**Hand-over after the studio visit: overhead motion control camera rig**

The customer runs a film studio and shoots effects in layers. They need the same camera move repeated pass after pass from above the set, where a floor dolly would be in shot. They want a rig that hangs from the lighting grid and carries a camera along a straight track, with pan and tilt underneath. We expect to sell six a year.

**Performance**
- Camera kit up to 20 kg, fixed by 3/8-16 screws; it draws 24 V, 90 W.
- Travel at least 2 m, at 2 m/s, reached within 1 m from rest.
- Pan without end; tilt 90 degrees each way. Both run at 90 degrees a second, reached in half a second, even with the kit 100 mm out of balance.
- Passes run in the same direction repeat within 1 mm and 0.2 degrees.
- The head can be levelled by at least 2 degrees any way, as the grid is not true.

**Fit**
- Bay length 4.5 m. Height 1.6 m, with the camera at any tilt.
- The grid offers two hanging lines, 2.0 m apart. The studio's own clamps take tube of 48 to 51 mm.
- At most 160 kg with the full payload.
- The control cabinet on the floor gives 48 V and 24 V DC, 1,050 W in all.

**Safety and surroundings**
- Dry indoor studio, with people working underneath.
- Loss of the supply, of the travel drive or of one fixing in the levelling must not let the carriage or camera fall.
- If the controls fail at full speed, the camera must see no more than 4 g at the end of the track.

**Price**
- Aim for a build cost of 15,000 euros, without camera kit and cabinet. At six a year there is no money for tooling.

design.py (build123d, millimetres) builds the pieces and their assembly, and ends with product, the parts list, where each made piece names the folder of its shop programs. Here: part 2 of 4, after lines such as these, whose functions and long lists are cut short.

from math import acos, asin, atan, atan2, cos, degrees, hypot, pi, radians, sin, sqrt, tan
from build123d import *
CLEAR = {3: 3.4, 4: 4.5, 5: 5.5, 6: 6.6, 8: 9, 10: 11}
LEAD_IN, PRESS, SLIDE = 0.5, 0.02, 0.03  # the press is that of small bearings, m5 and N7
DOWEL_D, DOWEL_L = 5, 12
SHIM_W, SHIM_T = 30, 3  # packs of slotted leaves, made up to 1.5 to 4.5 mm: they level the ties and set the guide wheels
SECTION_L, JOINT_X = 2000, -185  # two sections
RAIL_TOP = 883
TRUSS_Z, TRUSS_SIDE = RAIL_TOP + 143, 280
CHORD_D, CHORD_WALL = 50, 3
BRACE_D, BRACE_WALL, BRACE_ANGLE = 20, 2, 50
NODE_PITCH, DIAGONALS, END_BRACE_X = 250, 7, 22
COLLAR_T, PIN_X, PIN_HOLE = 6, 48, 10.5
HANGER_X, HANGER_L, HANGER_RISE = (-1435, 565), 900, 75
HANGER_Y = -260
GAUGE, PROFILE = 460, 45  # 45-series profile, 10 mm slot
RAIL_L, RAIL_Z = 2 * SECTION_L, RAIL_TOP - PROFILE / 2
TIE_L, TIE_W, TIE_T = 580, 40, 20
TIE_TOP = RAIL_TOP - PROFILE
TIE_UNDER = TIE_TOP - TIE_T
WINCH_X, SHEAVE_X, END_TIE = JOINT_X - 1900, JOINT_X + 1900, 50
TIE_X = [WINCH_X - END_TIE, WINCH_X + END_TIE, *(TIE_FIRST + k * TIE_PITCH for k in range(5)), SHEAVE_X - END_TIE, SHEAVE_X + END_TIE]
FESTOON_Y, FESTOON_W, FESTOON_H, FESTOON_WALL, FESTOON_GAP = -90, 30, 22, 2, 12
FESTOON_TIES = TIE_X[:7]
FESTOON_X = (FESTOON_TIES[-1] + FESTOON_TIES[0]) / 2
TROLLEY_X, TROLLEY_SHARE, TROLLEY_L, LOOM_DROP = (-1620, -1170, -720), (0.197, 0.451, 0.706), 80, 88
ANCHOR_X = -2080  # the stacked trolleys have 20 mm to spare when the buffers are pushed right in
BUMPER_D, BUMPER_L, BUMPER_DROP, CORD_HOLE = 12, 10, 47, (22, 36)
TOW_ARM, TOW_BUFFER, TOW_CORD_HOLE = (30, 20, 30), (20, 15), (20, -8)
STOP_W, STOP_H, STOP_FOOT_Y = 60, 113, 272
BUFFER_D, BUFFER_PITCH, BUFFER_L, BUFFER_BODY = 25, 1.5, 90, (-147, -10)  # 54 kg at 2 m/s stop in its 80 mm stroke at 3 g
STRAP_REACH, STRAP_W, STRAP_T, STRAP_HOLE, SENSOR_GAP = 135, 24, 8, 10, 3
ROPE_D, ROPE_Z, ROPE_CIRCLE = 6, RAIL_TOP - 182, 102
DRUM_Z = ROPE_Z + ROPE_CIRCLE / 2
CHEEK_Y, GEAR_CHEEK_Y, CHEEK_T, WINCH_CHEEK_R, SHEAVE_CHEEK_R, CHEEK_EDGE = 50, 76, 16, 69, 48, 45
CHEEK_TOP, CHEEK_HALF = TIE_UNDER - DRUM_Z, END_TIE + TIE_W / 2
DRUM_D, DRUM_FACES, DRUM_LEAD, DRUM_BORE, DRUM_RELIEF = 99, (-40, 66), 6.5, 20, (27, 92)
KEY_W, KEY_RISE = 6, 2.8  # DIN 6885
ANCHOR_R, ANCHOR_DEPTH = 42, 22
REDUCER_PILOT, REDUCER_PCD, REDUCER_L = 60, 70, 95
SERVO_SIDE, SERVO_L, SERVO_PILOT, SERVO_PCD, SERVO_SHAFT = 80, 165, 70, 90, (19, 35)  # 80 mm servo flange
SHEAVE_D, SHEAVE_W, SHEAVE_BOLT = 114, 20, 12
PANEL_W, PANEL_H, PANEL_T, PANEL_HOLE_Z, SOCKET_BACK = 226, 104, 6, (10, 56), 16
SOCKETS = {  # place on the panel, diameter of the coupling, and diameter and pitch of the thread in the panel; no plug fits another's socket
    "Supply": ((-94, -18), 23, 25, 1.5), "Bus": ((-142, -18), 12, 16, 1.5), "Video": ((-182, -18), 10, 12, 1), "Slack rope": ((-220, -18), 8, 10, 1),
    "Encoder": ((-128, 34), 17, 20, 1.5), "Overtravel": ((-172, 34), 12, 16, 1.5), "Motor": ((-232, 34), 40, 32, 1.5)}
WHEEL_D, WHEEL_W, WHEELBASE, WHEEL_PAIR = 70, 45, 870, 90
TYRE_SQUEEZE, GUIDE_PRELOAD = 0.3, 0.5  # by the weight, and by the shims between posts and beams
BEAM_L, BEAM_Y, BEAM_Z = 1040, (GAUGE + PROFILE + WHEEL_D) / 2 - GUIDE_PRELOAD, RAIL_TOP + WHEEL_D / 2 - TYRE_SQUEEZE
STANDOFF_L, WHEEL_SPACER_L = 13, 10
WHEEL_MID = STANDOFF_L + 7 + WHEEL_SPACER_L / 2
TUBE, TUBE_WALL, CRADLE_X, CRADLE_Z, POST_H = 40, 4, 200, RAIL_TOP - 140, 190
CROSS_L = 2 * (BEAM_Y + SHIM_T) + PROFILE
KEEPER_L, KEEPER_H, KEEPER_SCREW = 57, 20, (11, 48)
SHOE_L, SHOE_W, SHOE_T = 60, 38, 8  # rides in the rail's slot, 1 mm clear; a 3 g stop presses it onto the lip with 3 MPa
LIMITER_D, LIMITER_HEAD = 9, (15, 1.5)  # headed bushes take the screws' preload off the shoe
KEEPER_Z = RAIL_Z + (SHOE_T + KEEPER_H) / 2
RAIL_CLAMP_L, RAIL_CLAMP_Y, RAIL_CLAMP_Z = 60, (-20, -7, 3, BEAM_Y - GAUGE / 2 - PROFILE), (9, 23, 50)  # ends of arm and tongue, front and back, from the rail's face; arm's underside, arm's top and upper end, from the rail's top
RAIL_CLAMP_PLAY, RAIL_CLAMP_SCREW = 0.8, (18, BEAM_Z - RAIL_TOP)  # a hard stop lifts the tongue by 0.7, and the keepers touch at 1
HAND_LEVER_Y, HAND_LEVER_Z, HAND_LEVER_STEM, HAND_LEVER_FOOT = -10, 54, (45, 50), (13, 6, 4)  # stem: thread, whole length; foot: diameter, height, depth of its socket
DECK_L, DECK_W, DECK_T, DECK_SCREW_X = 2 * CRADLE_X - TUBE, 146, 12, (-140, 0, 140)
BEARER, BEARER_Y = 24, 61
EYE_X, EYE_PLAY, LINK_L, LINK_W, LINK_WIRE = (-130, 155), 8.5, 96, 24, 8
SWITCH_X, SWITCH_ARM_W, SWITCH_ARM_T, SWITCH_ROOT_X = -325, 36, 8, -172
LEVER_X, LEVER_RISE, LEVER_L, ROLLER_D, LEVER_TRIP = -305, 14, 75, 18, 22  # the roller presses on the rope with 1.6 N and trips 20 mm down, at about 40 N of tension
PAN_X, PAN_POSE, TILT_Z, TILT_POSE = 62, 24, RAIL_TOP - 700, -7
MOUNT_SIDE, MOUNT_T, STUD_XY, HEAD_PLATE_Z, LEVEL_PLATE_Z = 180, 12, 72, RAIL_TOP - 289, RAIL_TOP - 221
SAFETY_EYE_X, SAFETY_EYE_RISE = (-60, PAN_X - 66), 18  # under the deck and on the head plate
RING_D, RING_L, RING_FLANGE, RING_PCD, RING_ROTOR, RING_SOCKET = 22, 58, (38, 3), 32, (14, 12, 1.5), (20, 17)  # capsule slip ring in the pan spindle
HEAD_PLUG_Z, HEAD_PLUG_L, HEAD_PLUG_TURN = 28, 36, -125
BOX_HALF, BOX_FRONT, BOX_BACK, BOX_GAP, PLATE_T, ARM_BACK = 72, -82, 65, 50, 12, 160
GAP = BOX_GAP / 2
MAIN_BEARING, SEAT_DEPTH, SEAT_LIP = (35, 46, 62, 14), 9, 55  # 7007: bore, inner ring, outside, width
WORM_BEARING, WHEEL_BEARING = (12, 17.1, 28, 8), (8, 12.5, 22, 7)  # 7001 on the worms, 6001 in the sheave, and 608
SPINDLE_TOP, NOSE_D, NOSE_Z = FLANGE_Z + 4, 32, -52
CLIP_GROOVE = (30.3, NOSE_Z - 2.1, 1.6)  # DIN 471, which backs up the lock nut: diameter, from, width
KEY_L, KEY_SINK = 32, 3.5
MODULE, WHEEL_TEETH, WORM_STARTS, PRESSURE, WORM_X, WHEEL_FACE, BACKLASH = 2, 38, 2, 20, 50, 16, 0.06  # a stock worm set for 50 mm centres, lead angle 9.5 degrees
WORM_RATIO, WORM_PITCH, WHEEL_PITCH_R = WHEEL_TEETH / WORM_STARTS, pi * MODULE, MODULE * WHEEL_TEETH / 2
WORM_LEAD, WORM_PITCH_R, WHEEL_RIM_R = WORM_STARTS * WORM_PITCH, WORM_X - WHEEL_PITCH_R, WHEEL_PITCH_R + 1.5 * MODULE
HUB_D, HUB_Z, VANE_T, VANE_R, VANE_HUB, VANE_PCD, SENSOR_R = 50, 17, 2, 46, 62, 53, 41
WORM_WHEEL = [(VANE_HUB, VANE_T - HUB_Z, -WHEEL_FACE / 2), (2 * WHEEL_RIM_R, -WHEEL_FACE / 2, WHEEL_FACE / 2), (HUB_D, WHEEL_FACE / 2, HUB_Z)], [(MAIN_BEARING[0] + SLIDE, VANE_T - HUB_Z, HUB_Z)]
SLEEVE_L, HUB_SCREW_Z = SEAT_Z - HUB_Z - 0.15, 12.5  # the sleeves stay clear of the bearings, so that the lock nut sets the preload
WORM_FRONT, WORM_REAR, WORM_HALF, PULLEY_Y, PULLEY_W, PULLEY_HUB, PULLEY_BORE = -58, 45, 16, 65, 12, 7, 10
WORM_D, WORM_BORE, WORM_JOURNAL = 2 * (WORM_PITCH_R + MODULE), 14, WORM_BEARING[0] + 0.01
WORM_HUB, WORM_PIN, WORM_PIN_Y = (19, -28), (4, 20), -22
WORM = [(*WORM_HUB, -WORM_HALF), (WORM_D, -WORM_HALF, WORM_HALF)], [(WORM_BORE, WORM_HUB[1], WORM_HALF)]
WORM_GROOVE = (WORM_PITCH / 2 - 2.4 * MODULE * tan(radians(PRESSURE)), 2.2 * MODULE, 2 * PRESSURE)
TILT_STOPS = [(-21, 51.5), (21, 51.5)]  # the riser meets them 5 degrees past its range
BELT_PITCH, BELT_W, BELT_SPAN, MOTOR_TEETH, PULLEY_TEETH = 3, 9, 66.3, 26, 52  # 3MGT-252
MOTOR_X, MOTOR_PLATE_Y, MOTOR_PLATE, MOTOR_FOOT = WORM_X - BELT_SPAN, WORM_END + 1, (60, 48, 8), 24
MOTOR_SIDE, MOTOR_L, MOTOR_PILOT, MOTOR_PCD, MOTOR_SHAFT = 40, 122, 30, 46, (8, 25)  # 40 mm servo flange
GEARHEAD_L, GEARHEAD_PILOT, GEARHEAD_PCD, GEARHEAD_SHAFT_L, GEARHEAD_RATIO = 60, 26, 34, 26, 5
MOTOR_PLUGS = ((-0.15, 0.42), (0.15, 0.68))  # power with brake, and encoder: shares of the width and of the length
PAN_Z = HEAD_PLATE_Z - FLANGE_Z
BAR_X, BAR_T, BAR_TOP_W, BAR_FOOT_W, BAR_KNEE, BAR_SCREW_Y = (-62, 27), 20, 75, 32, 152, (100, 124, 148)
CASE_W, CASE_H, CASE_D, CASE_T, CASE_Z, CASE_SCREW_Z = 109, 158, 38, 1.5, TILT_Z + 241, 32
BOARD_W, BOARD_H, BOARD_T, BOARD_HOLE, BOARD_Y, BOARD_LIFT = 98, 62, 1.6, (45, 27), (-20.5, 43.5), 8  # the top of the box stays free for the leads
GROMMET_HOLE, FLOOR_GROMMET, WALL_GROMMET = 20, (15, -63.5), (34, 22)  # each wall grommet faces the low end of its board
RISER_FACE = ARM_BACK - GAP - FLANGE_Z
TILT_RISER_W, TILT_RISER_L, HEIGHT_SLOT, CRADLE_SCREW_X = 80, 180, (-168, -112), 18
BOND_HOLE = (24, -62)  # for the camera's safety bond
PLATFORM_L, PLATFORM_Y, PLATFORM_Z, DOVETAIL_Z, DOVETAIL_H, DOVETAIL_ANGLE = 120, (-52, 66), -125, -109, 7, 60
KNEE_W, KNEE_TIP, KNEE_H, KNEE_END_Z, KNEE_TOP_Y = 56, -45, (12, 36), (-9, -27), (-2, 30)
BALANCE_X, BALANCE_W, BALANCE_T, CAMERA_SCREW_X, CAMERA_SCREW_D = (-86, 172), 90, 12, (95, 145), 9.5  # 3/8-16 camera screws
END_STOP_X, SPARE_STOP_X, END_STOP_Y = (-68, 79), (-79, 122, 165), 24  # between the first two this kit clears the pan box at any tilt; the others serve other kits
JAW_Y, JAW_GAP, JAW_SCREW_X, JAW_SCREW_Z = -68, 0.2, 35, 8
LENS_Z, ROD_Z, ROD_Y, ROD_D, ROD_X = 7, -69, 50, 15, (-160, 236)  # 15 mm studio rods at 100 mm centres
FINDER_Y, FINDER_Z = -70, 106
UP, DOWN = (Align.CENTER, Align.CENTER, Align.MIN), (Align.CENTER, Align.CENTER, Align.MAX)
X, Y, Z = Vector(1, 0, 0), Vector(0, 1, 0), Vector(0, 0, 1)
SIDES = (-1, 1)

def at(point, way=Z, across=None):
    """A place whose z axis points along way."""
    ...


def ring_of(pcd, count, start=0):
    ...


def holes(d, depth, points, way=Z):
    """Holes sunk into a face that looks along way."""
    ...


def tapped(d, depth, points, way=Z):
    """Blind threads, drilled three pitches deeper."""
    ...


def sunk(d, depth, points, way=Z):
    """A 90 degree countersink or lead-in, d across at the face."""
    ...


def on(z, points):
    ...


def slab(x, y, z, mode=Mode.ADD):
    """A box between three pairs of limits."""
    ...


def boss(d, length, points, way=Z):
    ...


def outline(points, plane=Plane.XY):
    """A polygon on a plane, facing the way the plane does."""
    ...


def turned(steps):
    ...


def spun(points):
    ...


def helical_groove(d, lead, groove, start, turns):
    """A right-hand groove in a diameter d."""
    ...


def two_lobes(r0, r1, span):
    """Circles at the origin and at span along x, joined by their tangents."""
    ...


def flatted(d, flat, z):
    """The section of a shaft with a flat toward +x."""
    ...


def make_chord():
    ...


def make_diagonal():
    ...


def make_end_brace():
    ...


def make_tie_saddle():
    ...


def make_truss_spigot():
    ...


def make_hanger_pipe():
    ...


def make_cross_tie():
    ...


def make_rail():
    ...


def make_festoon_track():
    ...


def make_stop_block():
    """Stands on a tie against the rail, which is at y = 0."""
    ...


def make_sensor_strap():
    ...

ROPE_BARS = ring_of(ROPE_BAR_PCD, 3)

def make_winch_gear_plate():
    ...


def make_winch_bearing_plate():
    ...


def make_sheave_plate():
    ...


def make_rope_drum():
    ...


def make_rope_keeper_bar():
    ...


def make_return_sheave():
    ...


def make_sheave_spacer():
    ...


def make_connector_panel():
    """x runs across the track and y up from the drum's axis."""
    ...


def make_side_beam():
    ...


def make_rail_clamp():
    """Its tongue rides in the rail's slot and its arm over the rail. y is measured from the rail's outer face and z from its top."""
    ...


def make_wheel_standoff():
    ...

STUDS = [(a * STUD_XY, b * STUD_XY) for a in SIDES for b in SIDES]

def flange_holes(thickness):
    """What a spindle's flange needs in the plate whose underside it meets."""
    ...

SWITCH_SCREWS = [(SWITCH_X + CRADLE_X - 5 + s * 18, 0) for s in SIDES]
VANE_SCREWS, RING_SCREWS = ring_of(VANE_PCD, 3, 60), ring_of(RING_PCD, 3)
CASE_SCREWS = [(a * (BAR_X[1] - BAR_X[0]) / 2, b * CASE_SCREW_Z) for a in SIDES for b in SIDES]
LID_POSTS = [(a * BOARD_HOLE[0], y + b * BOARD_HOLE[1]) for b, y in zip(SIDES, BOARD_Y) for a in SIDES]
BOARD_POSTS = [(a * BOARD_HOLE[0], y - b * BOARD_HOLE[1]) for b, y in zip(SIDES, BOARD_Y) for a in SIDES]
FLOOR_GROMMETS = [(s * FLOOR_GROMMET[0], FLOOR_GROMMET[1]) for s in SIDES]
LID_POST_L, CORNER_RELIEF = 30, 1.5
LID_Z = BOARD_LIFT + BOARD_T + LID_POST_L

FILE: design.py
def make_board_box():
    """A tray folded from sheet, with a relief at each corner."""
    with BuildPart() as part:
        for plane, width, length in ((Plane.XZ, CASE_W, CASE_H), (Plane.YZ, CASE_H, CASE_W)):
            with BuildSketch(plane):
                RectangleRounded(width, 2 * CASE_D, 2 * CASE_T, align=(Align.CENTER, Align.MIN))
                with Locations((0, CASE_T)):
                    RectangleRounded(width - 2 * CASE_T, 2 * CASE_D, CASE_T, align=(Align.CENTER, Align.MIN), mode=Mode.SUBTRACT)
                Rectangle(width, LID_Z - 0.4, align=(Align.CENTER, Align.MIN), mode=Mode.INTERSECT)
            extrude(amount=length / 2 - 2 * CASE_T - CORNER_RELIEF, both=True)
        holes(CLEAR[4], CASE_T, on(CASE_T, CASE_SCREWS))
        holes(4.2, CASE_T, on(CASE_T, LID_POSTS + BOARD_POSTS))
        holes(GROMMET_HOLE, CASE_T, on(CASE_T, FLOOR_GROMMETS))
        for s in SIDES:
            holes(GROMMET_HOLE, CASE_T, [(s * WALL_GROMMET[0], s * CASE_H / 2, WALL_GROMMET[1])], s * Y)
    return part.part


def make_box_lid():
    with BuildPart() as part:
        with BuildSketch():
            RectangleRounded(CASE_W, CASE_H, 3)
            with Locations(*[(0, y) for y in BOARD_Y]), GridLocations(0, 8, 1, 5):
                SlotOverall(60, 3, mode=Mode.SUBTRACT)
        extrude(amount=CASE_T)
        holes(CLEAR[3], CASE_T, on(CASE_T, LID_POSTS))
    return part.part


def make_servo_board():
    with BuildPart() as part:
        Box(BOARD_W, BOARD_H, BOARD_T, align=UP)
        holes(3.2, BOARD_T, [(a * BOARD_HOLE[0], b * BOARD_HOLE[1], BOARD_T) for a in SIDES for b in SIDES])
    return part.part


def make_tilt_riser():
    with BuildPart() as part:
        with BuildSketch() as plan:
            Rectangle(TILT_RISER_W, TILT_RISER_L, align=(Align.CENTER, Align.MAX))
            fillet(plan.vertices().group_by(Axis.Y)[0], 5)
            Circle(TILT_RISER_W / 2)
            for s in SIDES:  # the platform slides here to bring the camera's weight onto the axis
                SlotCenterPoint((s * CRADLE_SCREW_X, sum(HEIGHT_SLOT) / 2), (s * CRADLE_SCREW_X, HEIGHT_SLOT[1]), CLEAR[6], mode=Mode.SUBTRACT)
        extrude(amount=PLATE_T)
        flange_holes(PLATE_T)
        holes(10, PLATE_T, on(PLATE_T, [BOND_HOLE]))
    return part.part


PLATFORM_SCREWS = [(s * CRADLE_SCREW_X, y) for s in SIDES for y in KNEE_TOP_Y]
DOVETAIL_RUN = 1 / tan(radians(DOVETAIL_ANGLE))
PLATFORM_T = DOVETAIL_Z - PLATFORM_Z


def make_platform_knee():
    root = RISER_FACE - PLATE_T
    with BuildPart() as part:
        extrude(outline([(root, 0), (KNEE_TIP, 0), (KNEE_TIP, -KNEE_H[0]), (root - 26, -KNEE_H[1]), (root, -KNEE_H[1])], Plane.YZ), KNEE_W / 2, both=True)
        tapped(6, 14, [(s * CRADLE_SCREW_X, root, z) for s in SIDES for z in KNEE_END_Z], Y)
        tapped(6, 11, on(0, PLATFORM_SCREWS))
    return part.part


def make_platform():
    front, back = PLATFORM_Y
    top, heel = PLATFORM_T + DOVETAIL_H, BALANCE_W / 2
    with BuildPart() as part:
        extrude(outline([(front, 0), (back, 0), (back, top), (heel - DOVETAIL_H * DOVETAIL_RUN, top), (heel, PLATFORM_T), (front, PLATFORM_T)], Plane.YZ), PLATFORM_L / 2, both=True)
        holes(CLEAR[6], PLATFORM_T, on(PLATFORM_T, PLATFORM_SCREWS))
        sunk(14.04, 4, on(PLATFORM_T, PLATFORM_SCREWS))
        tapped(6, 16, [(s * JAW_SCREW_X, front, JAW_SCREW_Z) for s in SIDES], -Y)
    return part.part


def make_dovetail_clamp():
    """Its screws draw its lip onto the balance plate first; then it rocks onto its heel."""
    front, top, heel = PLATFORM_Y[0], PLATFORM_T + DOVETAIL_H, -BALANCE_W / 2
    with BuildPart() as part:
        extrude(outline([(JAW_Y, 0), (front - JAW_GAP, 0), (front - JAW_GAP, 3), (front - 1, 3), (front - 1, PLATFORM_T + 1), (heel + DOVETAIL_RUN, PLATFORM_T + 1), (heel + DOVETAIL_H * DOVETAIL_RUN, top), (JAW_Y, top)], Plane.YZ), PLATFORM_L / 2, both=True)
        holes(CLEAR[6], front - JAW_Y, [(s * JAW_SCREW_X, JAW_Y, JAW_SCREW_Z) for s in SIDES], -Y)
    return part.part


def make_balance_plate():
    half = [(BALANCE_W / 2 - DOVETAIL_RUN, 0), (BALANCE_W / 2 - DOVETAIL_RUN, 1), (BALANCE_W / 2 - BALANCE_T * DOVETAIL_RUN, BALANCE_T)]
    with BuildPart() as part:
        extrude(outline(half + [(-y, z) for y, z in half[::-1]], Plane.YZ.offset(BALANCE_X[0])), BALANCE_X[1] - BALANCE_X[0])
        holes(10, BALANCE_T, [(x, 0, 0) for x in CAMERA_SCREW_X], -Z)
        holes(20, 6, [(x, 0, 0) for x in CAMERA_SCREW_X], -Z)
        holes(4, BALANCE_T, [(x, END_STOP_Y, 0) for x in END_STOP_X + SPARE_STOP_X], -Z)
    return part.part


# ================================================================ bought parts
def cap_screw(d, length):
    head = {3: 5.5, 4: 7, 5: 8.5, 6: 10, 8: 13, 10: 16, 12: 18}[d]
    with BuildPart() as part:
        spun([(0, -length), (d / 2, -length), (d / 2, 0), (head / 2, 0), (head / 2, 0.9 * d), (0.45 * head, d), (0, d)])
        with BuildSketch(Plane.XY.offset(d)):
            RegularPolygon(0.45 * d, 6)
        extrude(amount=-0.55 * d, mode=Mode.SUBTRACT)
    return part.part


def button_screw(d, length):
    r, h = {3: 5.7, 4: 7.6, 5: 9.5, 6: 10.5, 8: 14}[d] / 2, 0.55 * d
    with BuildPart() as part:
        spun([(0, -length), (d / 2, -length), (d / 2, 0), (r, 0), (r, 0.15 * h), (0.9 * r, 0.4 * h), (0.68 * r, 0.76 * h), (0.42 * r, h), (0, h)])
        with BuildSketch(Plane.XY.offset(h)):
            RegularPolygon(0.35 * d, 6)
        extrude(amount=-0.6 * h, mode=Mode.SUBTRACT)
    return part.part


def countersunk_screw(d, length):
    with BuildPart() as part:
        spun([(0, -length), (d / 2, -length), (d / 2, -0.62 * d), (1.12 * d, 0), (0, 0)])
        with BuildSketch():
            RegularPolygon(0.38 * d, 6)
        extrude(amount=-0.44 * d, mode=Mode.SUBTRACT)
    return part.part


def hex_nut(d, across, height, insert=0):
    with BuildPart() as part:
        with BuildSketch():
            RegularPolygon(across / 2, 6, major_radius=False)
        extrude(amount=height)
        if insert:
            boss(0.88 * across, insert, [(0, 0, height)])
        holes(d, height + insert, [(0, 0, 0)], -Z)
    return part.part


def hex_bolt(d, length, across, height):
    with BuildPart() as part:
        with BuildSketch():
            RegularPolygon(across / 2, 6, major_radius=False)
        extrude(amount=height)
        boss(d, length, [(0, 0, 0)], -Z)
    return part.part


def bush(bore, d, length, start=0):
    """Washers, spacers, pins and set screws."""
    with BuildPart() as part:
        spun([(bore / 2, start), (d / 2, start), (d / 2, start + length), (bore / 2, start + length)])
    return part.part


def bearing_rings(bore, inner, outside, width):  # without balls, cage and seals
    return bush(bore, inner, width), bush(inner + 0.6, outside, width)


def make_shim_pack():  # its leaves as one
    with BuildPart() as part:
        with BuildSketch():
            RectangleRounded(SHIM_W, SHIM_W, 2)
            SlotCenterPoint((-SHIM_W / 2, 0), (0, 0), CLEAR[8], mode=Mode.SUBTRACT)
        extrude(amount=SHIM_T)
    return part.part


def make_rail_clamp_lever():
    """z = 0 is the underside of its hub."""
    thread_l, length = HAND_LEVER_STEM
    with BuildPart() as part:
        boss(18, 22, [(0, 0, 0)])
        boss(10, 65, [(0, 0, 12)], Vector(1, 0, 0.3))
        boss(8, thread_l, [(0, 0, 0)], -Z)
        boss(6, length, [(0, 0, 0)], -Z)
    return part.part


def make_rail_clamp_foot():
    d, height, socket_depth = HAND_LEVER_FOOT
    with BuildPart() as part:
        boss(d, height, [(0, 0, 0)])
        holes(6, socket_depth, [(0, 0, height)])
    return part.part


def make_shoe_bush():
    with BuildPart() as part:
        boss(*LIMITER_HEAD, [(0, 0, 0)])
        boss(LIMITER_D, SHOE_T, [(0, 0, 0)], -Z)
        holes(CLEAR[6], 2 * SHOE_T, [(0, 0, -SHOE_T)], -Z)
    return part.part


def make_slot_nut():
    """z = 0 is the profile's face."""
    half = [(4.8, -1.5), (4.8, -4), (9.5, -4), (9.5, -8), (7.5, -10)]
    with BuildPart() as part:
        extrude(outline(half + [(-y, z) for y, z in half[::-1]], Plane.YZ), 9.5, both=True)
        holes(8, 10, [(0, 0, 0)])
    return part.part


COUPLER_JAWS = [Rot(180, 0, 0), Pos(0, 0, HANGER_RISE) * Rot(0, 0, 90)]  # each with its tube along x and its cap toward +z
COUPLER_EAR = 40


def coupler_jaw(place):
    with BuildSketch(place * Plane.YZ.location) as jaw:
        Circle(CHORD_D / 2 + 7)
        RectangleRounded(2 * COUPLER_EAR + 20, 28, 2)
        with Locations((0, 1.5)):
            Rectangle(4 * COUPLER_EAR, CHORD_D, align=(Align.CENTER, Align.MAX), mode=Mode.SUBTRACT)
        Circle(CHORD_D / 2, mode=Mode.SUBTRACT)
    extrude(jaw.sketch, 22, both=True)


def make_coupler_body():
    """Right-angle coupler for 48 to 51 mm tube."""
    with BuildPart() as part:
        boss(36, HANGER_RISE - CHORD_D - 2, [(0, 0, CHORD_D / 2 + 1)])
        for place in COUPLER_JAWS:
            coupler_jaw(place * Rot(180, 0, 0))
            with Locations(place):
                holes(10, 20, [(0, s * COUPLER_EAR, 0) for s in SIDES])
    return part.part


def make_coupler_cap():
    with BuildPart() as part:
        coupler_jaw(Location())
        holes(CLEAR[10], 20, [(0, s * COUPLER_EAR, 20) for s in SIDES])
    return part.part


def make_festoon_trolley():
    floor = FESTOON_WALL - FESTOON_H
    with BuildPart() as part:
        slab((-34, 34), (-FESTOON_GAP / 2 + 0.3, FESTOON_GAP / 2 - 0.3), (floor - 6, floor + 9))
        boss(5, 24, [(s * 24, -12, floor + 8.9) for s in SIDES], Y)
        boss(17.8, 6.4, [(s * 24, y, floor + 8.9) for s in SIDES for y in (-12.8, 6.4)], Y)
        slab((-TROLLEY_L / 2, TROLLEY_L / 2), (-4, 4), (-BUMPER_DROP - BUMPER_D / 2, floor - 5))
        holes(7, 8, [(s * CORD_HOLE[0], 4, -CORD_HOLE[1]) for s in SIDES], Y)
        slab((-6, 6), (-2, 2), (8 - LOOM_DROP, floor - 20))
        with BuildSketch(Plane.YZ), Locations((0, -LOOM_DROP)):
            SlotOverall(52, 22)
            SlotOverall(44, 14, mode=Mode.SUBTRACT)
        extrude(amount=8, both=True)
    return part.part


def make_tow_buffer():
    with BuildPart() as part:
        boss(*TOW_BUFFER, [(0, 0, 0)])
        fillet(part.edges().sort_by(Axis.Z)[-1], 2)
        boss(6, 10, [(0, 0, 0)], -Z)
    return part.part


def make_buffer():
    """Hydraulic buffer with its rod out; z = 0 is the face of the stop block. Rod and body are one piece"""
    r, (back, front) = BUFFER_D / 2, BUFFER_BODY
    with BuildPart() as part:
        spun([(0, back), (r, back), (r, front), (4, front), (4, BUFFER_L - 20), (11, BUFFER_L - 20), (11, BUFFER_L - 1), (10, BUFFER_L), (0, BUFFER_L)])
    return part.part


def make_sensor():
    """M8 x 1 inductive switch; its face is z = 0."""
    with BuildPart() as part:
        spun([(0, 0), (4, 0), (4, 24), (2.5, 25), (2.5, 27), (0, 27)])
    return part.part


def panel_socket(name):
    _, coupling, d, _ = SOCKETS[name]
    r, flange, height = coupling / 2, max(coupling, d) / 2 + 2.5, 8 + coupling / 2
    with BuildPart() as part:
        spun([(0, -SOCKET_BACK), (d / 2, -SOCKET_BACK), (d / 2, 0), (flange, 0), (flange, 3), (r, 3), (r, height), (0.8 * r, height), (0.8 * r, 4), (0, 4)])
    return part.part


def servo_case(side, length, pilot, pcd, screw, shaft):
    """Flange face at z = 0, body above it; the two plugs are on -y."""
    flange = side / 8
    with BuildPart() as part:
        with BuildSketch():
            RectangleRounded(side, side, side / 14)
        extrude(amount=length)
        with Locations((0, 0, flange)), PolarLocations(pcd / 2 + side / 4 - screw, 4, 45):
            Box(side / 2, side / 2, length, align=UP, mode=Mode.SUBTRACT)
        for seam in (0.55, 0.8):  # brake and encoder housings
            with BuildSketch(Plane.XY.offset(seam * length)):
                Rectangle(side + 2, side + 2)
                Rectangle(side - 1, side - 1, mode=Mode.SUBTRACT)
            extrude(amount=1, mode=Mode.SUBTRACT)
        boss(pilot - SLIDE, 2.5, [(0, 0, 0)], -Z)
        holes(CLEAR[screw], flange, on(flange, ring_of(pcd, 4, 45)))
        holes(shaft + 0.2, length / 2, [(0, 0, -2.5)], -Z)
        holes(side / 2 + 0.6, 0.3 * length + 0.4, [(0, 0, 11.8)], -Z)
        for x, z in MOTOR_PLUGS:
            slab(((x - 0.125) * side, (x + 0.125) * side), (-0.8 * side, -side / 2), (z * length - 10, z * length + 10))
    return part.part


def servo_shaft(d, out, side, length):
    with BuildPart() as part:
        boss(side / 2, 0.3 * length, [(0, 0, 12)])
        boss(d, out + length / 2 - 2.6, [(0, 0, -out)])
        slab((d / 2 - 0.5, d), (-d, d), (-out, -6), Mode.SUBTRACT)
    return part.part


def reducer_case(side, length, pilot, pcd, screw, motor_pilot, motor_pcd):
    """Output face at z = 0."""
    with BuildPart() as part:
        boss(side - 0.5, length, [(0, 0, 0)])
        with BuildSketch(Plane.XY.offset(length)):
            RectangleRounded(side, side, side / 14)
        extrude(amount=-0.36 * length)
        boss(pilot - SLIDE, 3, [(0, 0, 0)], -Z)
        holes(0.3 * side + 0.2, length + 3, [(0, 0, -3)], -Z)
        holes(0.4 * side + 0.2, length / 2 - 5.8, [(0, 0, length / 2)], -Z)
        holes(motor_pilot, 4, [(0, 0, length)])
        holes(screw, 2.5 * screw, on(0, ring_of(pcd, 4, 45)), -Z)
        holes(screw, 2.5 * screw, on(length, ring_of(motor_pcd, 4, 45)))
    return part.part


def make_reducer_output():
    with BuildPart() as part:
        boss(0.3 * SERVO_SIDE, REDUCER_L / 2 + 3.8, [(0, 0, -4)])
        boss(DRUM_BORE - SLIDE, 36, [(0, 0, -4)], -Z)
        slab((0, DRUM_BORE / 2 + 2.5), (-KEY_W / 2, KEY_W / 2), (-36, -8))
    return part.part


def make_gearhead_output():
    with BuildPart() as part:
        boss(0.3 * MOTOR_SIDE, GEARHEAD_L / 2 + 3.8, [(0, 0, -4)])
        extrude(flatted(PULLEY_BORE, 0.5, 0), -GEARHEAD_SHAFT_L)
    return part.part


def reducer_input(side, length, shaft, out):
    with BuildPart() as part:
        boss(0.4 * side, length / 2 - 6, [(0, 0, length / 2 + 0.1)])
        extrude(flatted(shaft, 0.5, length), -out - 1, mode=Mode.SUBTRACT)
        holes(shaft, 7, [(0, 0, length)])
    return part.part


def make_worm():
    with BuildPart() as part:
        turned(WORM)
        for k in range(WORM_STARTS):
            helical_groove(WORM_D, WORM_LEAD, WORM_GROOVE, (k - 4.5) * WORM_PITCH, 4)
        holes(WORM_PIN[0], WORM_D, [(WORM_D / 2, 0, WORM_PIN_Y)], X)
    return part.part


def tooth_gap(z):
    """The room that the worm's thread, with backlash and tip clearance, sweeps in the wheel at height z."""
    root = WORM_X - sqrt((WORM_PITCH_R + 1.2 * MODULE) ** 2 - z ** 2)

    def reached(r, angle, side):
        inward, along = WORM_X - r * cos(angle), r * sin(angle)
        half = WORM_PITCH / 4 + BACKLASH / 2 - (hypot(inward, z) - WORM_PITCH_R) * tan(radians(PRESSURE))
        return angle - (along - WORM_LEAD * atan2(z, inward) / 2 / pi - side * half) / WHEEL_PITCH_R

    def flank(side):
        radii = [root + (WHEEL_RIM_R + 0.25 - root) * share for share in (0.01, 0.08, 0.2, 0.35, 0.55, 0.78, 1)]
        angles = [side * max(side * reached(r, acos(root / r) * k / 100, side) for k in range(-100, 101)) for r in radii]
        return [(r * cos(a), r * sin(a)) for r, a in zip(radii, angles)]

    with BuildSketch(Plane.XY.offset(z)) as sketch:
        with BuildLine():
            left, right = Spline(*flank(-1)), Spline(*flank(1))
            Line(left @ 0, right @ 0)
            Line(left @ 1, right @ 1)
        make_face()
    return sketch.sketch


def make_worm_wheel():
    """Throated, so that it meets the worm along lines."""
    with BuildPart() as gap:
        loft([tooth_gap(k * (WHEEL_FACE + 0.5) / 6) for k in range(-3, 4)])
    with BuildPart() as part:
        turned(WORM_WHEEL)
        Torus(WORM_X, WORM_PITCH_R - MODULE, mode=Mode.SUBTRACT)
        with PolarLocations(0, WHEEL_TEETH):
            add(gap.part, mode=Mode.SUBTRACT)
        slab((0, MAIN_BEARING[0] / 2 + KEY_RISE), (-KEY_W / 2, KEY_W / 2), (-HUB_Z, HUB_Z), Mode.SUBTRACT)
        holes(5, 10, [(-HUB_D / 2, 0, HUB_SCREW_Z)], -X)
        tapped(3, 8, on(VANE_T - HUB_Z, VANE_SCREWS), -Z)
    return part.part


def make_slip_ring_stator():
    """z = 0 is the spindle's end; its socket points up."""
    with BuildPart() as part:
        boss(RING_D, RING_L, [(0, 0, 0)], -Z)
        boss(*RING_FLANGE, [(0, 0, 0)])
        boss(*RING_SOCKET, [(0, 0, 0)])
        holes(RING_ROTOR[0] + 0.2, RING_L - 4, [(0, 0, -RING_L)], -Z)
        holes(CLEAR[3], RING_FLANGE[1], on(0, RING_SCREWS), -Z)
    return part.part


def make_slip_ring_rotor():
    d, stub, flat = RING_ROTOR
    with BuildPart() as part:
        boss(d, RING_L - 4.1, [(0, 0, -RING_L)])
        extrude(flatted(d, flat, -RING_L), -stub)
    return part.part


def make_head_plug():  # in one piece with its coupling nut
    with BuildPart() as part:
        boss(25, HEAD_PLUG_Z + 6, [(0, 0, 8)])
        fillet(part.edges().sort_by(Axis.Z)[-1], 2)
        boss(22, HEAD_PLUG_L, [(0, 0, HEAD_PLUG_Z)], X)
        holes(*RING_SOCKET, [(0, 0, 0)], -Z)
    return part.part


def make_skate_wheel():
    r, w, seat_z = WHEEL_D / 2, WHEEL_W / 2, WHEEL_SPACER_L / 2
    bore = WHEEL_BEARING[2] / 2 - TYRE_SQUEEZE
    half = [(9, seat_z), (bore, seat_z), (bore, seat_z + 7), (17, seat_z + 8), (20, w), (r, w)]
    with BuildPart() as part:
        spun(half + [(x, -z) for x, z in half[::-1]])
        fillet([e for e in part.edges().filter_by(GeomType.CIRCLE) if e.radius > r - 1], 5)
    return part.part


def make_eye_bolt():
    """The eye's centre is the origin and the shank rises."""
    with BuildPart() as part:
        Torus(17.5, 5, rotation=(90, 0, 0))
        spun([(0, 15), (7, 15), (12.5, 24), (12.5, CRADLE_Z - ROPE_Z), (5, CRADLE_Z - ROPE_Z), (5, CRADLE_Z - ROPE_Z + 26), (0, CRADLE_Z - ROPE_Z + 26)])
    return part.part


def make_safety_eye():
    with BuildPart() as part:
        with Locations((0, 0, SAFETY_EYE_RISE)):
            Torus(13.8, 3.8, rotation=(90, 0, 0))
        spun([(0, -MOUNT_T), (4, -MOUNT_T), (4, 0), (10, 0), (10, 3), (6, 6), (0, 6)])
    return part.part


def make_shackle():
    """Long D shackle with its pin at the origin; LINK_L and LINK_W are on the wire's centre line."""
    half = LINK_W / 2
    with BuildPart() as part:
        with BuildLine() as bow:
            Line((0, half), (LINK_L - half, half))
            ThreePointArc((LINK_L - half, half), (LINK_L, 0), (LINK_L - half, -half))
            Line((LINK_L - half, -half), (0, -half))
        with BuildSketch(Plane.YZ), Locations((half, 0)):
            Circle(LINK_WIRE / 2)
        sweep(path=bow.line)
        boss(18, 10, [(0, s * half - 5, 0) for s in SIDES], Y)
        holes(8, LINK_W, [(0, LINK_W, 0)], Y)
        holes(8.4, LINK_W, [(0, 0, 0)], Y)
    return part.part


BLOCK_SHEAVE, BLOCK_CAM = (-50, -25), (-82, -46)


def make_tensioning_block():
    """Pulley block with a holding cam; its eye is the origin."""
    with BuildPart() as part:
        with BuildSketch(Plane.XZ) as side:
            for centre, r in (((-12, -7), 35), (BLOCK_SHEAVE, 31), (BLOCK_CAM, 14)):
                with Locations(centre):
                    Circle(r)
            fillet([v for v in side.vertices() if v.X < -20], 14)
        extrude(amount=8, both=True)
        slab((-110, 40), (-4, 4), (-70, 40), Mode.SUBTRACT)
        boss(44, 8, [(BLOCK_SHEAVE[0], -4, BLOCK_SHEAVE[1])], Y)
        boss(20, 8, [(BLOCK_CAM[0], -4, BLOCK_CAM[1])], Y)
        holes(20, 16, [(4, 8, 0)], Y)
        holes(10, 16, [(x, 8, z) for x, z in (BLOCK_SHEAVE, BLOCK_CAM)], Y)
    return part.part


def make_block_axle():
    half = [(0, 13), (6, 12.5), (10, 10), (10, 8), (5, 8)]
    with BuildPart() as part:
        spun(half + [(r, -z) for r, z in half[::-1]])
    return part.part


def make_turnbuckle():  # body, eyes and their shanks in one piece
    with BuildPart() as part:
        with Locations((0, 0, 0), (84, 0, 0)):
            Torus(11, 3, rotation=(90, 0, 90))
        boss(8, 60, [(12, 0, 0)], X)
        with BuildSketch(Plane.YZ.offset(22)):
            RegularPolygon(8, 6)
        extrude(amount=40)
    return part.part


LEVER_PIVOT = (LEVER_X - SWITCH_X, -SWITCH_ARM_W / 2, LEVER_RISE)


def make_slack_switch():
    with BuildPart() as part:
        Box(70, SWITCH_ARM_W, 38, align=UP)
        fillet(part.edges().filter_by(Axis.Y), 4)
        holes(8.1, 20.1, [LEVER_PIVOT], -Y)
        holes(5, 10, [(x - CRADLE_X - SWITCH_X, y, 0) for x, y in SWITCH_SCREWS], -Z)
    return part.part


def make_switch_lever():  # in one piece with its roller
    with BuildPart() as part:
        with BuildSketch(Plane.XZ.offset(2)):
            SlotCenterPoint((-LEVER_L / 2, 0), (0, 0), 12)
        extrude(amount=3)
        boss(8, 22, [(0, -2, 0)], Y)
        boss(ROLLER_D, SWITCH_ARM_W + 2, [(-LEVER_L, -2, 0)], Y)
    return part.part


def make_loom_strap():
    with BuildPart() as part:
        with BuildSketch(Plane.XZ):
            RectangleRounded(TUBE + 3, TUBE + 3, 1.5)
            Rectangle(TUBE, TUBE, mode=Mode.SUBTRACT)
        extrude(amount=19, both=True)
        with BuildSketch(Plane.YZ), Locations((0, TUBE / 2 + 7.5)):
            RectangleRounded(36, 14, 5)
            RectangleRounded(33, 11, 4, mode=Mode.SUBTRACT)
        extrude(amount=14, both=True)
    return part.part


def make_lock_nut():
    r = MAIN_BEARING[0] / 2
    with BuildPart() as part:
        spun([(r, 0), (22, 0), (26, 2), (26, 9), (r, 9)])
        with PolarLocations(26, 4, 45):
            Box(4, 5, 9, align=UP, mode=Mode.SUBTRACT)
    return part.part


def make_circlip():  # without its lugs
    with BuildPart() as part:
        with BuildSketch():
            Circle(20)
            Circle(CLIP_GROOVE[0] / 2, mode=Mode.SUBTRACT)
            Rectangle(20, 3, align=(Align.MIN, Align.CENTER), mode=Mode.SUBTRACT)
        extrude(amount=1.5)
    return part.part


def make_key():
    with BuildPart() as part:
        Box(KEY_W, KEY_W, KEY_L, align=(Align.MIN, Align.CENTER, Align.CENTER))
    return part.part


def pulley_radius(teeth):
    return teeth * BELT_PITCH / 2 / pi - 0.38


def toothed_pulley(teeth, bore, hub, flange=0):
    r = pulley_radius(teeth)
    with BuildPart() as part:
        with BuildSketch():
            Circle(r)
            with PolarLocations(r - 0.3, teeth):
                Circle(0.9, mode=Mode.SUBTRACT)
        extrude(amount=PULLEY_W)
        boss(hub, PULLEY_HUB, [(0, 0, PULLEY_W)])
        if flange:
            boss(flange, 1, [(0, 0, 0), (0, 0, PULLEY_W - 1)])
        holes(bore, PULLEY_W + PULLEY_HUB, [(0, 0, 0)], -Z)
        holes(4, hub / 2, [(hub / 2, 0, PULLEY_W + PULLEY_HUB / 2)], X)
    return part.part


def make_belt():  # without its teeth
    r0, r1 = pulley_radius(MOTOR_TEETH), pulley_radius(PULLEY_TEETH)
    with BuildPart() as part:
        extrude(two_lobes(r0 + 1.2, r1 + 1.2, BELT_SPAN), BELT_W / 2, both=True)
        extrude(two_lobes(r0, r1, BELT_SPAN), BELT_W / 2, both=True, mode=Mode.SUBTRACT)
    return part.part


def make_grommet(leads):
    """Its membrane is pierced for each lead, and grips it."""
    r = GROMMET_HOLE / 2
    with BuildPart() as part:
        spun([(0, -1.5), (r + 2, -1.5), (r + 2, 0), (r, 0), (r, CASE_T), (r + 2, CASE_T), (r + 2, CASE_T + 1.5), (0, CASE_T + 1.5)])
        for d, x, y in leads.values():
            holes(d, CASE_T + 3, [(x, y, -1.5)], -Z)
    return part.part


def make_lid_post():
    with BuildPart() as part:
        with BuildSketch():
            RegularPolygon(2.75, 6, major_radius=False)
        extrude(amount=LID_POST_L)
        boss(3, 6, [(0, 0, 0)], -Z)
        holes(3, 8, [(0, 0, LID_POST_L)])
    return part.part


# ================================================================ camera kit, drawn about the tilt axis with the lens toward -x
def barrel(points, y, z):
    """A body of revolution along x from (x, r) points."""
    line = [(points[0][0], 0), *points, (points[-1][0], 0)]
    revolve(outline(line, Plane((0, y, z))), Axis((0, y, z), X))


def make_camera_body():
    with BuildPart() as part:
        slab((55, 232), (-58, 58), (-45, 60))
        fillet(part.edges().filter_by(Axis.Y).group_by(Axis.X)[-1].sort_by(Axis.Z)[-1], 22)
        fillet(part.faces().filter_by(Axis.Y).edges(), 5)
        with BuildSketch(Plane.XZ.offset(58)):  # side door, connector strip and rib
            with Locations((131, 14)):
                RectangleRounded(104, 64, 6)
            with Locations((66, 5)):
                RectangleRounded(14, 76, 4)
            with Locations((150, -29)):
                SlotOverall(140, 9)
        extrude(amount=5)
        with BuildSketch(Plane.XZ.offset(58)), Locations((207, 26)), GridLocations(0, 6, 1, 5):
            SlotOverall(24, 2.5)
        extrude(amount=-3, mode=Mode.SUBTRACT)
        boss(24, 8, [(164, -63, 26)], -Y)
        boss(9, 9, [(112, -58, 34), (112, -58, 4), (204, -58, -6), (218, -58, -6)], -Y)
        boss(16, 22, [(232, -36, -32), (232, 0, -32)], X)
        slab((85, 200), (-30, 30), (60, 68))
        for x in (92, 180):  # carrying handle
            slab((x, x + 14), (-8, 8), (68, 100))
        boss(22, 130, [(78, 0, 104)], X)
    return part.part


def make_zoom_lens():
    with BuildPart() as part:
        barrel([(-243, 52), (-257, 60), (-257, 66), (-255, 68), (-238, 68), (-236, 63), (-214, 63), (-213, 65), (-116, 65), (-115, 61), (-110, 61), (-109, 63), (-84, 63), (-78, 53),
                (-66, 53), (-66, 56), (-52, 56), (-52, 51), (-24, 51), (-24, 56), (-10, 56), (-10, 48), (14, 48), (18, 41), (40, 41), (40, 50), (55, 50)], 0, LENS_Z)
        boss(12, 22, [(47, -45, LENS_Z)], -Y)  # mount lever
        boss(6, 12, [(-132, 0, LENS_Z + 60)])  # zoom knob
        boss(16, 7, [(-132, 0, LENS_Z + 70)])
    return part.part


def make_lens_glass():
    with BuildPart() as part:
        barrel([(-251, 8), (-249.5, 24), (-246.5, 40), (-243, 51)], 0, LENS_Z)
    return part.part


def make_viewfinder():
    with BuildPart() as part:
        barrel([(-8, 16), (4, 16), (4, 13), (52, 13), (56, 21), (96, 21), (102, 17), (146, 17), (146, 23), (178, 23), (178, 15), (196, 15), (198, 17), (240, 17), (252, 29), (264, 32), (272, 27)], FINDER_Y, FINDER_Z)
        extrude(outline([(146, 60), (178, 60), (176, 125), (174, 150), (164, 150), (148, 125)], Plane.XZ.offset(-FINDER_Y + 8)), 18)  # levelling arm
        slab((146, 178), (FINDER_Y - 10, -32), (60, 74))
        slab((56, 82), (FINDER_Y, -32), (60, FINDER_Z))
        boss(14, 12, [(66, FINDER_Y, 70), (66, FINDER_Y - 16, FINDER_Z - 6)], -Y)  # clamp knobs
    return part.part


def make_bridge_plate():
    floor = DOVETAIL_Z + BALANCE_T
    with BuildPart() as part:
        slab((72, 168), (-48, 48), (floor, floor + 16))
        slab((80, 168), (-38, 38), (floor, -45))
        slab((152, 168), (-62, 62), (floor + 14, -56))
        holes(ROD_D, 16, [(168, s * ROD_Y, ROD_Z) for s in SIDES], X)
        holes(CAMERA_SCREW_D, 16, [(x, 0, floor) for x in CAMERA_SCREW_X], -Z)
    return part.part


def make_lens_motor():
    with BuildPart() as part:
        slab((-13, 13), (-98, -70), (-97, -14))
        fillet(part.edges().filter_by(Axis.Z), 8)
        slab((-8, 8), (-72, -38), (ROD_Z - 12, ROD_Z + 12))
        slab((-11, -6), (-90, -68), (-16, LENS_Z + 8))
        boss(44, 12, [(-6, -78.2, LENS_Z)], X)
        holes(ROD_D, 16, [(8, -ROD_Y, ROD_Z)], X)
        boss(11, 22, [(0, -84, -97)], -Z)
    return part.part


def make_lens_controller():
    with BuildPart() as part:
        slab((-182, -98), (-42, 42), (-142, -86))
        fillet(part.edges(), 5)
        slab((-158, -142), (-62, 62), (-88, ROD_Z + 10))
        holes(ROD_D, 16, [(-142, s * ROD_Y, ROD_Z) for s in SIDES], X)
        boss(12, 14, [(x, -42, -122) for x in (-164, -140, -116)], -Y)
    return part.part


# ================================================================ places
SECTIONS = [Pos(JOINT_X + s * SECTION_L / 2, 0, TRUSS_Z) for s in SIDES]
FACES = [Rot(90 * k, 0, 0) for k in range(4)]  # near, bottom, far, top
CORNER = Pos(0, -TRUSS_SIDE / 2, -TRUSS_SIDE / 2) * Rot(45, 0, 0)
JOINTS = [Pos(JOINT_X, 0, TRUSS_Z) * face * CORNER for face in FACES]
COUPLERS = [Pos(x, s * TRUSS_SIDE / 2, TRUSS_Z + TRUSS_SIDE / 2) for x in HANGER_X for s in SIDES]
RAIL_FACE = (GAUGE + PROFILE) / 2
STOP_X = (TIE_X[1], TIE_X[-2])
STOPS = [Pos(x, s * RAIL_FACE, TIE_TOP) * Rot(0, 0, 90 - 90 * s) for x in STOP_X for s in SIDES]
STRAPS = [Pos(x, -RAIL_FACE - STRAP_W, TIE_TOP + STOP_H) * Rot(0, 0, turn) for x, turn in zip(STOP_X, (0, 180))]
SENSOR_Z = BEAM_Z + PROFILE / 2 + SENSOR_GAP - TIE_TOP - STOP_H

BUFFERS = [at((x - e * TIE_W / 2, s * BEAM_Y, BEAM_Z), -e * X) for x, e in zip(STOP_X, SIDES) for s in SIDES]
TRAVEL = [x - s * (TIE_W / 2 + BUFFER_L + BEAM_L / 2) for x, s in zip(STOP_X, SIDES)]
WINCH, RETURN = Pos(WINCH_X, 0, DRUM_Z), Pos(SHEAVE_X, 0, DRUM_Z)
ALONG_Y, UPRIGHT, FLIP = Rot(-90, 0, 0), Rot(90, 0, 0), Rot(180, 0, 0)
CHEEK_IN, CHEEK_OUT = CHEEK_Y - CHEEK_T / 2, CHEEK_Y + CHEEK_T / 2
GEAR_FACE = WINCH * Pos(0, GEAR_CHEEK_Y + CHEEK_T / 2, 0)
REDUCER = GEAR_FACE * ALONG_Y
SERVO = REDUCER * Pos(0, 0, REDUCER_L)
PANEL = WINCH * at((-CHEEK_HALF - PANEL_T, 0, 0), X, Y)
SOCKET_AT = {name: PANEL * Pos(*place) * FLIP for name, (place, *_) in SOCKETS.items()}
AXLES = [place for s in SIDES for place in (  # on each beam four load wheels, then two guide wheels
    *[at((e * WHEELBASE / 2 + p * WHEEL_PAIR / 2, s * (BEAM_Y - PROFILE / 2), BEAM_Z), -s * Y, X) for e in SIDES for p in SIDES],
    *[at((e * WHEELBASE / 2, s * BEAM_Y, BEAM_Z - PROFILE / 2), -Z, X) for e in SIDES])]
WHEEL_BEARINGS = [axle * Pos(0, 0, z) for z in (STANDOFF_L, WHEEL_MID + WHEEL_SPACER_L / 2) for axle in AXLES]
RAIL_CLAMP = Pos(0, RAIL_FACE, RAIL_TOP)
RAIL_CLAMP_NUTS, RAIL_CLAMP_SCREWS = ([RAIL_CLAMP * at((s * RAIL_CLAMP_SCREW[0], y, RAIL_CLAMP_SCREW[1]), -Y, X) for s in SIDES] for y in (RAIL_CLAMP_Y[3], RAIL_CLAMP_Y[2]))
HAND_LEVER_AXIS = RAIL_CLAMP * Pos(0, HAND_LEVER_Y, 0)
POSTS = [at((e * CRADLE_X, s * (CROSS_L + TUBE) / 2, CRADLE_Z), -s * Y, Z) for e in SIDES for s in SIDES]
POST_SCREWS, KEEPER_SCREWS = ([post * at((z - CRADLE_Z, 0, -TUBE / 2), -Z) for post in POSTS] for z in (BEAM_Z, KEEPER_Z))
BEARER_SCREWS = [at((e * (CRADLE_X + TUBE / 2), s * BEARER_Y, CRADLE_Z + DECK_T + BEARER / 2), e * X) for e in SIDES for s in SIDES]
SWITCH_ARM = Pos(-CRADLE_X, 0, CRADLE_Z - SWITCH_ARM_T)
SWITCH = Pos(SWITCH_X, 0, CRADLE_Z)
SHOES = [post * at((KEEPER_Z - KEEPER_H / 2 - CRADLE_Z, 0, TUBE / 2 + KEEPER_SCREW[1]), -X, Y) for post in POSTS]
SHOE_SCREWS = [shoe * Pos(s * KEEPER_SCREW[0], 0, SHOE_T) for shoe in SHOES for s in SIDES]
TOW = Pos(-CRADLE_X - TUBE / 2, FESTOON_Y, CRADLE_Z + TUBE / 2) * Rot(0, 0, 180)
SAFETY_EYES = [Pos(SAFETY_EYE_X[0], 0, CRADLE_Z) * FLIP, Pos(SAFETY_EYE_X[1], 0, HEAD_PLATE_Z + MOUNT_T)]
SHACKLES = [Pos(x + s * EYE_PLAY, 0, ROPE_Z) * Rot(0, 90 - 90 * s, 0) for x, s in zip(EYE_X, SIDES)]
LOOM_Y = -170
MOUNT = Pos(PAN_X, 0, 0)
LEVEL_FACES = [MOUNT * at(p, s * Z) for s in SIDES for p in on(LEVEL_PLATE_Z + (1 + s) * MOUNT_T / 2, STUDS)]
HEAD = MOUNT * Rot(0, 0, PAN_POSE)
UNITS = [HEAD * Pos(0, 0, PAN_Z), HEAD * Pos(0, ARM_BACK - GAP, TILT_Z) * UPRIGHT]
SPINDLE_TURN = (-PAN_POSE, -TILT_POSE)  # of each spindle in its unit
SPINDLES = [unit * Rot(0, 0, turn) for unit, turn in zip(UNITS, SPINDLE_TURN)]
SLIP_RING = SPINDLES[0] * Pos(0, 0, SPINDLE_TOP)
HEAD_PLUG = SLIP_RING * Rot(0, 0, HEAD_PLUG_TURN)
WORM_AXES = [unit * Pos(WORM_X, 0, 0) * ALONG_Y for unit in UNITS]
WORMS = [axis * Rot(0, 0, -WORM_RATIO * turn) for axis, turn in zip(WORM_AXES, SPINDLE_TURN)]
MOTOR_AXES = [unit * Pos(MOTOR_X, 0, 0) * ALONG_Y for unit in UNITS]
STOP_POSTS = [UNITS[1] * at(p) for p in on(GAP + PLATE_T, TILT_STOPS)]
ROTORS = [axis * Rot(0, 0, -90) for axis in MOTOR_AXES]
CASE = HEAD * Pos(sum(BAR_X) / 2, ARM_BACK, CASE_Z) * ALONG_Y  # its y points down
BOARDS = [CASE * Pos(0, y, BOARD_LIFT) * Rot(0, 0, turn) for y, turn in zip(BOARD_Y, (0, 180))]
GROMMETS = [CASE * Pos(*p) for p in FLOOR_GROMMETS] + [CASE * at((s * WALL_GROMMET[0], s * CASE_H / 2, WALL_GROMMET[1]), -s * Y, X) for s in SIDES]
CAMERA = HEAD * Pos(0, 0, TILT_Z) * Rot(0, TILT_POSE, 0)
LENS_MOTOR_X = (-59, -17)

if __name__ == "__main__":
    def copies(piece, places):
        return [place * piece for place in places]

    main_inner, main_outer = bearing_rings(*MAIN_BEARING)
    worm_inner, worm_outer = bearing_rings(*WORM_BEARING)
    wheel_inner, wheel_outer = bearing_rings(*WHEEL_BEARING)
    slot_nut, dowel, sensor, trolley = make_slot_nut(), bush(0, DOWEL_D, DOWEL_L), make_sensor(), make_festoon_trolley()
    sensor_nut, nut_10, nyloc_10, shackle, shim_pack = hex_nut(8, 13, 4), hex_nut(10, 16, 8.4), hex_nut(10, 16, 8.4, 3), make_shackle(), make_shim_pack()

    assembly = Compound(children=[
        *copies(make_chord(), [section * face * CORNER for section in SECTIONS for face in FACES]),  # Chord
        *copies(make_diagonal(), [section * face * Pos((k - DIAGONALS // 2) * NODE_PITCH, -TRUSS_SIDE / 2, 0) * Rot(180 * (k + 1), 0, 0) * Rot(0, BRACE_ANGLE, 0)
                                  for section in SECTIONS for face in FACES for k in range(DIAGONALS)]),  # Diagonal
        *copies(make_end_brace(), [section * face * Pos(s * (SECTION_L / 2 - END_BRACE_X), -TRUSS_SIDE / 2, 0) * Rot(0, 90, 0) for section in SECTIONS for face in FACES for s in SIDES]),  # End brace
        *copies(make_tie_saddle(), [Pos(x, s * TRUSS_SIDE / 2, TIE_TOP + SHIM_T) for x in TIE_X for s in SIDES]),  # Tie saddle
        *copies(shim_pack, [Pos(x, s * TRUSS_SIDE / 2, TIE_TOP) for x in TIE_X for s in SIDES]),  # Tie shim
        *copies(make_truss_spigot(), [joint * Rot(0, 90, 0) for joint in JOINTS]),  # Truss spigot
        *copies(cap_screw(10, 65), [joint * Pos(s * PIN_X, 0, CHORD_D / 2) for joint in JOINTS for s in SIDES]),  # Truss bolt
        *copies(nyloc_10, [joint * Pos(s * PIN_X, 0, -CHORD_D / 2) * FLIP for joint in JOINTS for s in SIDES]),  # Truss nut
        *copies(make_hanger_pipe(), [Pos(x, HANGER_Y, TRUSS_Z + TRUSS_SIDE / 2 + HANGER_RISE) * Rot(0, 0, 90) for x in HANGER_X]),  # Hanger pipe
        *copies(make_coupler_body(), COUPLERS),  # Coupler body
        *copies(make_coupler_cap(), [coupler * jaw for jaw in COUPLER_JAWS for coupler in COUPLERS]),  # Coupler cap
        *copies(cap_screw(10, 30), [coupler * jaw * Pos(0, s * COUPLER_EAR, 14) for jaw in COUPLER_JAWS for coupler in COUPLERS for s in SIDES]),  # Coupler screw
        *copies(make_cross_tie(), [Pos(x, 0, TIE_TOP) * Rot(0, 0, 90) for x in TIE_X]),  # Cross tie
        *copies(button_screw(8, 40), [at((x, s * TRUSS_SIDE / 2, TIE_UNDER), -Z) for x in TIE_X for s in SIDES]),  # Tie screw
        *copies(make_rail(), [Pos(JOINT_X, s * GAUGE / 2, RAIL_Z) for s in SIDES]),  # Rail
        *copies(slot_nut, [at((x, s * GAUGE / 2, TIE_TOP), -Z, X) for x in TIE_X for s in SIDES]),  # Rail slot nut
        *copies(button_screw(8, 30), [at((x, s * GAUGE / 2, TIE_UNDER), -Z) for x in TIE_X for s in SIDES]),  # Rail screw
        Pos(FESTOON_X, FESTOON_Y, TIE_UNDER) * make_festoon_track(),  # Festoon track-1
        *copies(button_screw(6, 20), [at((x, FESTOON_Y, TIE_UNDER - FESTOON_WALL), -Z) for x in FESTOON_TIES]),  # Festoon screw
        *copies(trolley, [Pos(x, FESTOON_Y, TIE_UNDER) for x in TROLLEY_X]),  # Festoon trolley
        *copies(bush(0, BUMPER_D, BUMPER_L), [at((x - TROLLEY_L / 2, FESTOON_Y, TIE_UNDER - BUMPER_DROP), -X) for x in TROLLEY_X]),  # Trolley bumper
        Pos(ANCHOR_X, FESTOON_Y, TIE_UNDER) * trolley,  # Festoon end clamp-1
        *copies(make_stop_block(), STOPS),  # Stop block
        *copies(slot_nut, [stop * at((s * 10, 0, PROFILE / 2), Y, X) for stop in STOPS for s in SIDES]),  # Stop slot nut
        *copies(cap_screw(8, 70), [stop * at((s * 10, STOP_W, PROFILE / 2), Y) for stop in STOPS for s in SIDES]),  # Stop side screw
        *copies(button_screw(8, 35), [at((x, s * STOP_FOOT_Y, TIE_UNDER), -Z) for x in STOP_X for s in SIDES]),  # Stop foot screw
        *copies(make_buffer(), BUFFERS),  # Buffer
        *copies(hex_nut(BUFFER_D, 32, 10), [buffer * Pos(0, 0, -TIE_W) * FLIP for buffer in BUFFERS]),  # Buffer nut
        *copies(make_sensor_strap(), STRAPS),  # Sensor strap
        *copies(cap_screw(5, 16), [strap * Pos(s * STRAP_HOLE, 0, STRAP_T) for strap in STRAPS for s in SIDES]),  # Strap screw
        *copies(sensor, [strap * Pos(STRAP_REACH, 0, SENSOR_Z) for strap in STRAPS]),  # Overtravel sensor
        *copies(sensor_nut, [strap * Pos(STRAP_REACH, 0, STRAP_T) for strap in STRAPS]),  # Overtravel nut

        GEAR_FACE * UPRIGHT * make_winch_gear_plate(),  # Winch gear plate-1
        WINCH * Pos(0, -CHEEK_IN, 0) * UPRIGHT * make_winch_bearing_plate(),  # Winch bearing plate-1
        WINCH * ALONG_Y * make_rope_drum(),  # Rope drum-1
        *copies(bush(0, 6, 10, -10), [WINCH * at((-ANCHOR_R, face, 0), s * Y) for s, face in zip(SIDES, DRUM_FACES)]),  # Rope screw
        *copies(make_rope_keeper_bar(), [WINCH * Pos(x, -CHEEK_IN, z) * Rot(0, 0, 90) for x, z in ROPE_BARS]),  # Rope keeper bar
        *copies(button_screw(6, 30), [WINCH * at((x, y, z), s * Y) for s, y in zip(SIDES, (-CHEEK_OUT, GEAR_CHEEK_Y + CHEEK_T / 2)) for x, z in ROPE_BARS]),  # Keeper bar screw
        WINCH * Pos(0, -CHEEK_IN, 0) * UPRIGHT * main_inner,  # Drum bearing inner-1
        WINCH * Pos(0, -CHEEK_IN, 0) * UPRIGHT * main_outer,  # Drum bearing outer-1
        REDUCER * reducer_case(SERVO_SIDE, REDUCER_L, REDUCER_PILOT, REDUCER_PCD, 6, SERVO_PILOT, SERVO_PCD),  # Reducer case-1
        REDUCER * make_reducer_output(),  # Reducer output-1
        REDUCER * reducer_input(SERVO_SIDE, REDUCER_L, *SERVO_SHAFT),  # Reducer input-1
        *copies(cap_screw(6, 20), [REDUCER * Pos(x, y, 6.5 - CHEEK_T) * FLIP for x, y in ring_of(REDUCER_PCD, 4, 45)]),  # Reducer screw
        SERVO * Rot(0, 0, 180) * servo_case(SERVO_SIDE, SERVO_L, SERVO_PILOT, SERVO_PCD, 6, SERVO_SHAFT[0]),  # Travel servo-1
        SERVO * servo_shaft(*SERVO_SHAFT, SERVO_SIDE, SERVO_L),  # Travel servo rotor-1
        *copies(cap_screw(6, 20), [SERVO * Pos(x, y, SERVO_SIDE / 8) for x, y in ring_of(SERVO_PCD, 4, 45)]),  # Travel servo screw
        *copies(make_sheave_plate(), [RETURN * Pos(0, y, 0) * UPRIGHT for y in (-CHEEK_IN, CHEEK_OUT)]),  # Sheave plate
        RETURN * ALONG_Y * make_return_sheave(),  # Return sheave-1
        *copies(worm_inner, [RETURN * at((0, 0, 0), s * Y) for s in SIDES]),  # Sheave bearing inner
        *copies(worm_outer, [RETURN * at((0, 0, 0), s * Y) for s in SIDES]),  # Sheave bearing outer
        *copies(make_sheave_spacer(), [RETURN * at((0, s * WORM_BEARING[3], 0), s * Y) for s in SIDES]),  # Sheave spacer
        RETURN * at((0, -CHEEK_OUT, 0), -Y) * cap_screw(SHEAVE_BOLT, 140),  # Sheave bolt-1
        RETURN * at((0, CHEEK_OUT, 0), Y) * hex_nut(SHEAVE_BOLT, 18, 10.8, 3.6),  # Sheave nut-1
        *copies(button_screw(8, 35), [Pos(x + e * END_TIE, y, TIE_TOP) for x, far in ((WINCH_X, GEAR_CHEEK_Y), (SHEAVE_X, CHEEK_Y)) for e in SIDES for y in (-CHEEK_Y, far)]),  # Cheek screw
        PANEL * make_connector_panel(),  # Connector panel-1
        *copies(cap_screw(5, 16), [PANEL * Pos(-CHEEK_Y, y, 0) * FLIP for y in PANEL_HOLE_Z]),  # Panel screw
        SOCKET_AT["Supply"] * panel_socket("Supply"),  # Supply socket-1
        SOCKET_AT["Bus"] * panel_socket("Bus"),  # Bus socket-1
        SOCKET_AT["Video"] * panel_socket("Video"),  # Video socket-1
        SOCKET_AT["Slack rope"] * panel_socket("Slack rope"),  # Slack rope socket-1
        SOCKET_AT["Overtravel"] * panel_socket("Overtravel"),  # Overtravel socket-1
        SOCKET_AT["Encoder"] * panel_socket("Encoder"),  # Encoder socket-1
        SOCKET_AT["Motor"] * panel_socket("Motor"),  # Motor socket-1

        *copies(make_side_beam(), [Pos(0, s * BEAM_Y, BEAM_Z) for s in SIDES]),  # Side beam
        *copies(slot_nut, AXLES),  # Axle slot nut
        *copies(make_wheel_standoff(), AXLES),  # Wheel standoff
        *copies(make_skate_wheel(), [axle * Pos(0, 0, WHEEL_MID) * Rot(0, 0, 90) for axle in AXLES]),  # Skate wheel
        *copies(wheel_inner, WHEEL_BEARINGS),  # Wheel bearing inner
        *copies(wheel_outer, WHEEL_BEARINGS),  # Wheel bearing outer
        *copies(bush(8.1, 11, WHEEL_SPACER_L, -WHEEL_SPACER_L / 2), [axle * Pos(0, 0, WHEEL_MID) for axle in AXLES]),  # Wheel spacer
        *copies(cap_screw(8, 50), [axle * Pos(0, 0, 2 * WHEEL_MID - STANDOFF_L) for axle in AXLES]),  # Axle screw
        RAIL_CLAMP * make_rail_clamp(),  # Rail clamp-1
        *copies(slot_nut, RAIL_CLAMP_NUTS),  # Rail clamp slot nut
        *copies(cap_screw(8, 20), RAIL_CLAMP_SCREWS),  # Rail clamp screw
        HAND_LEVER_AXIS * Pos(0, 0, HAND_LEVER_Z) * make_rail_clamp_lever(),  # Rail clamp lever-1
        HAND_LEVER_AXIS * Pos(0, 0, RAIL_CLAMP_Z[1]) * bush(9, 12, HAND_LEVER_Z - RAIL_CLAMP_Z[1]),  # Rail clamp spring-1
        HAND_LEVER_AXIS * Pos(0, 0, HAND_LEVER_Z - HAND_LEVER_STEM[1] + HAND_LEVER_FOOT[2] - HAND_LEVER_FOOT[1]) * make_rail_clamp_foot(),  # Rail clamp foot-1
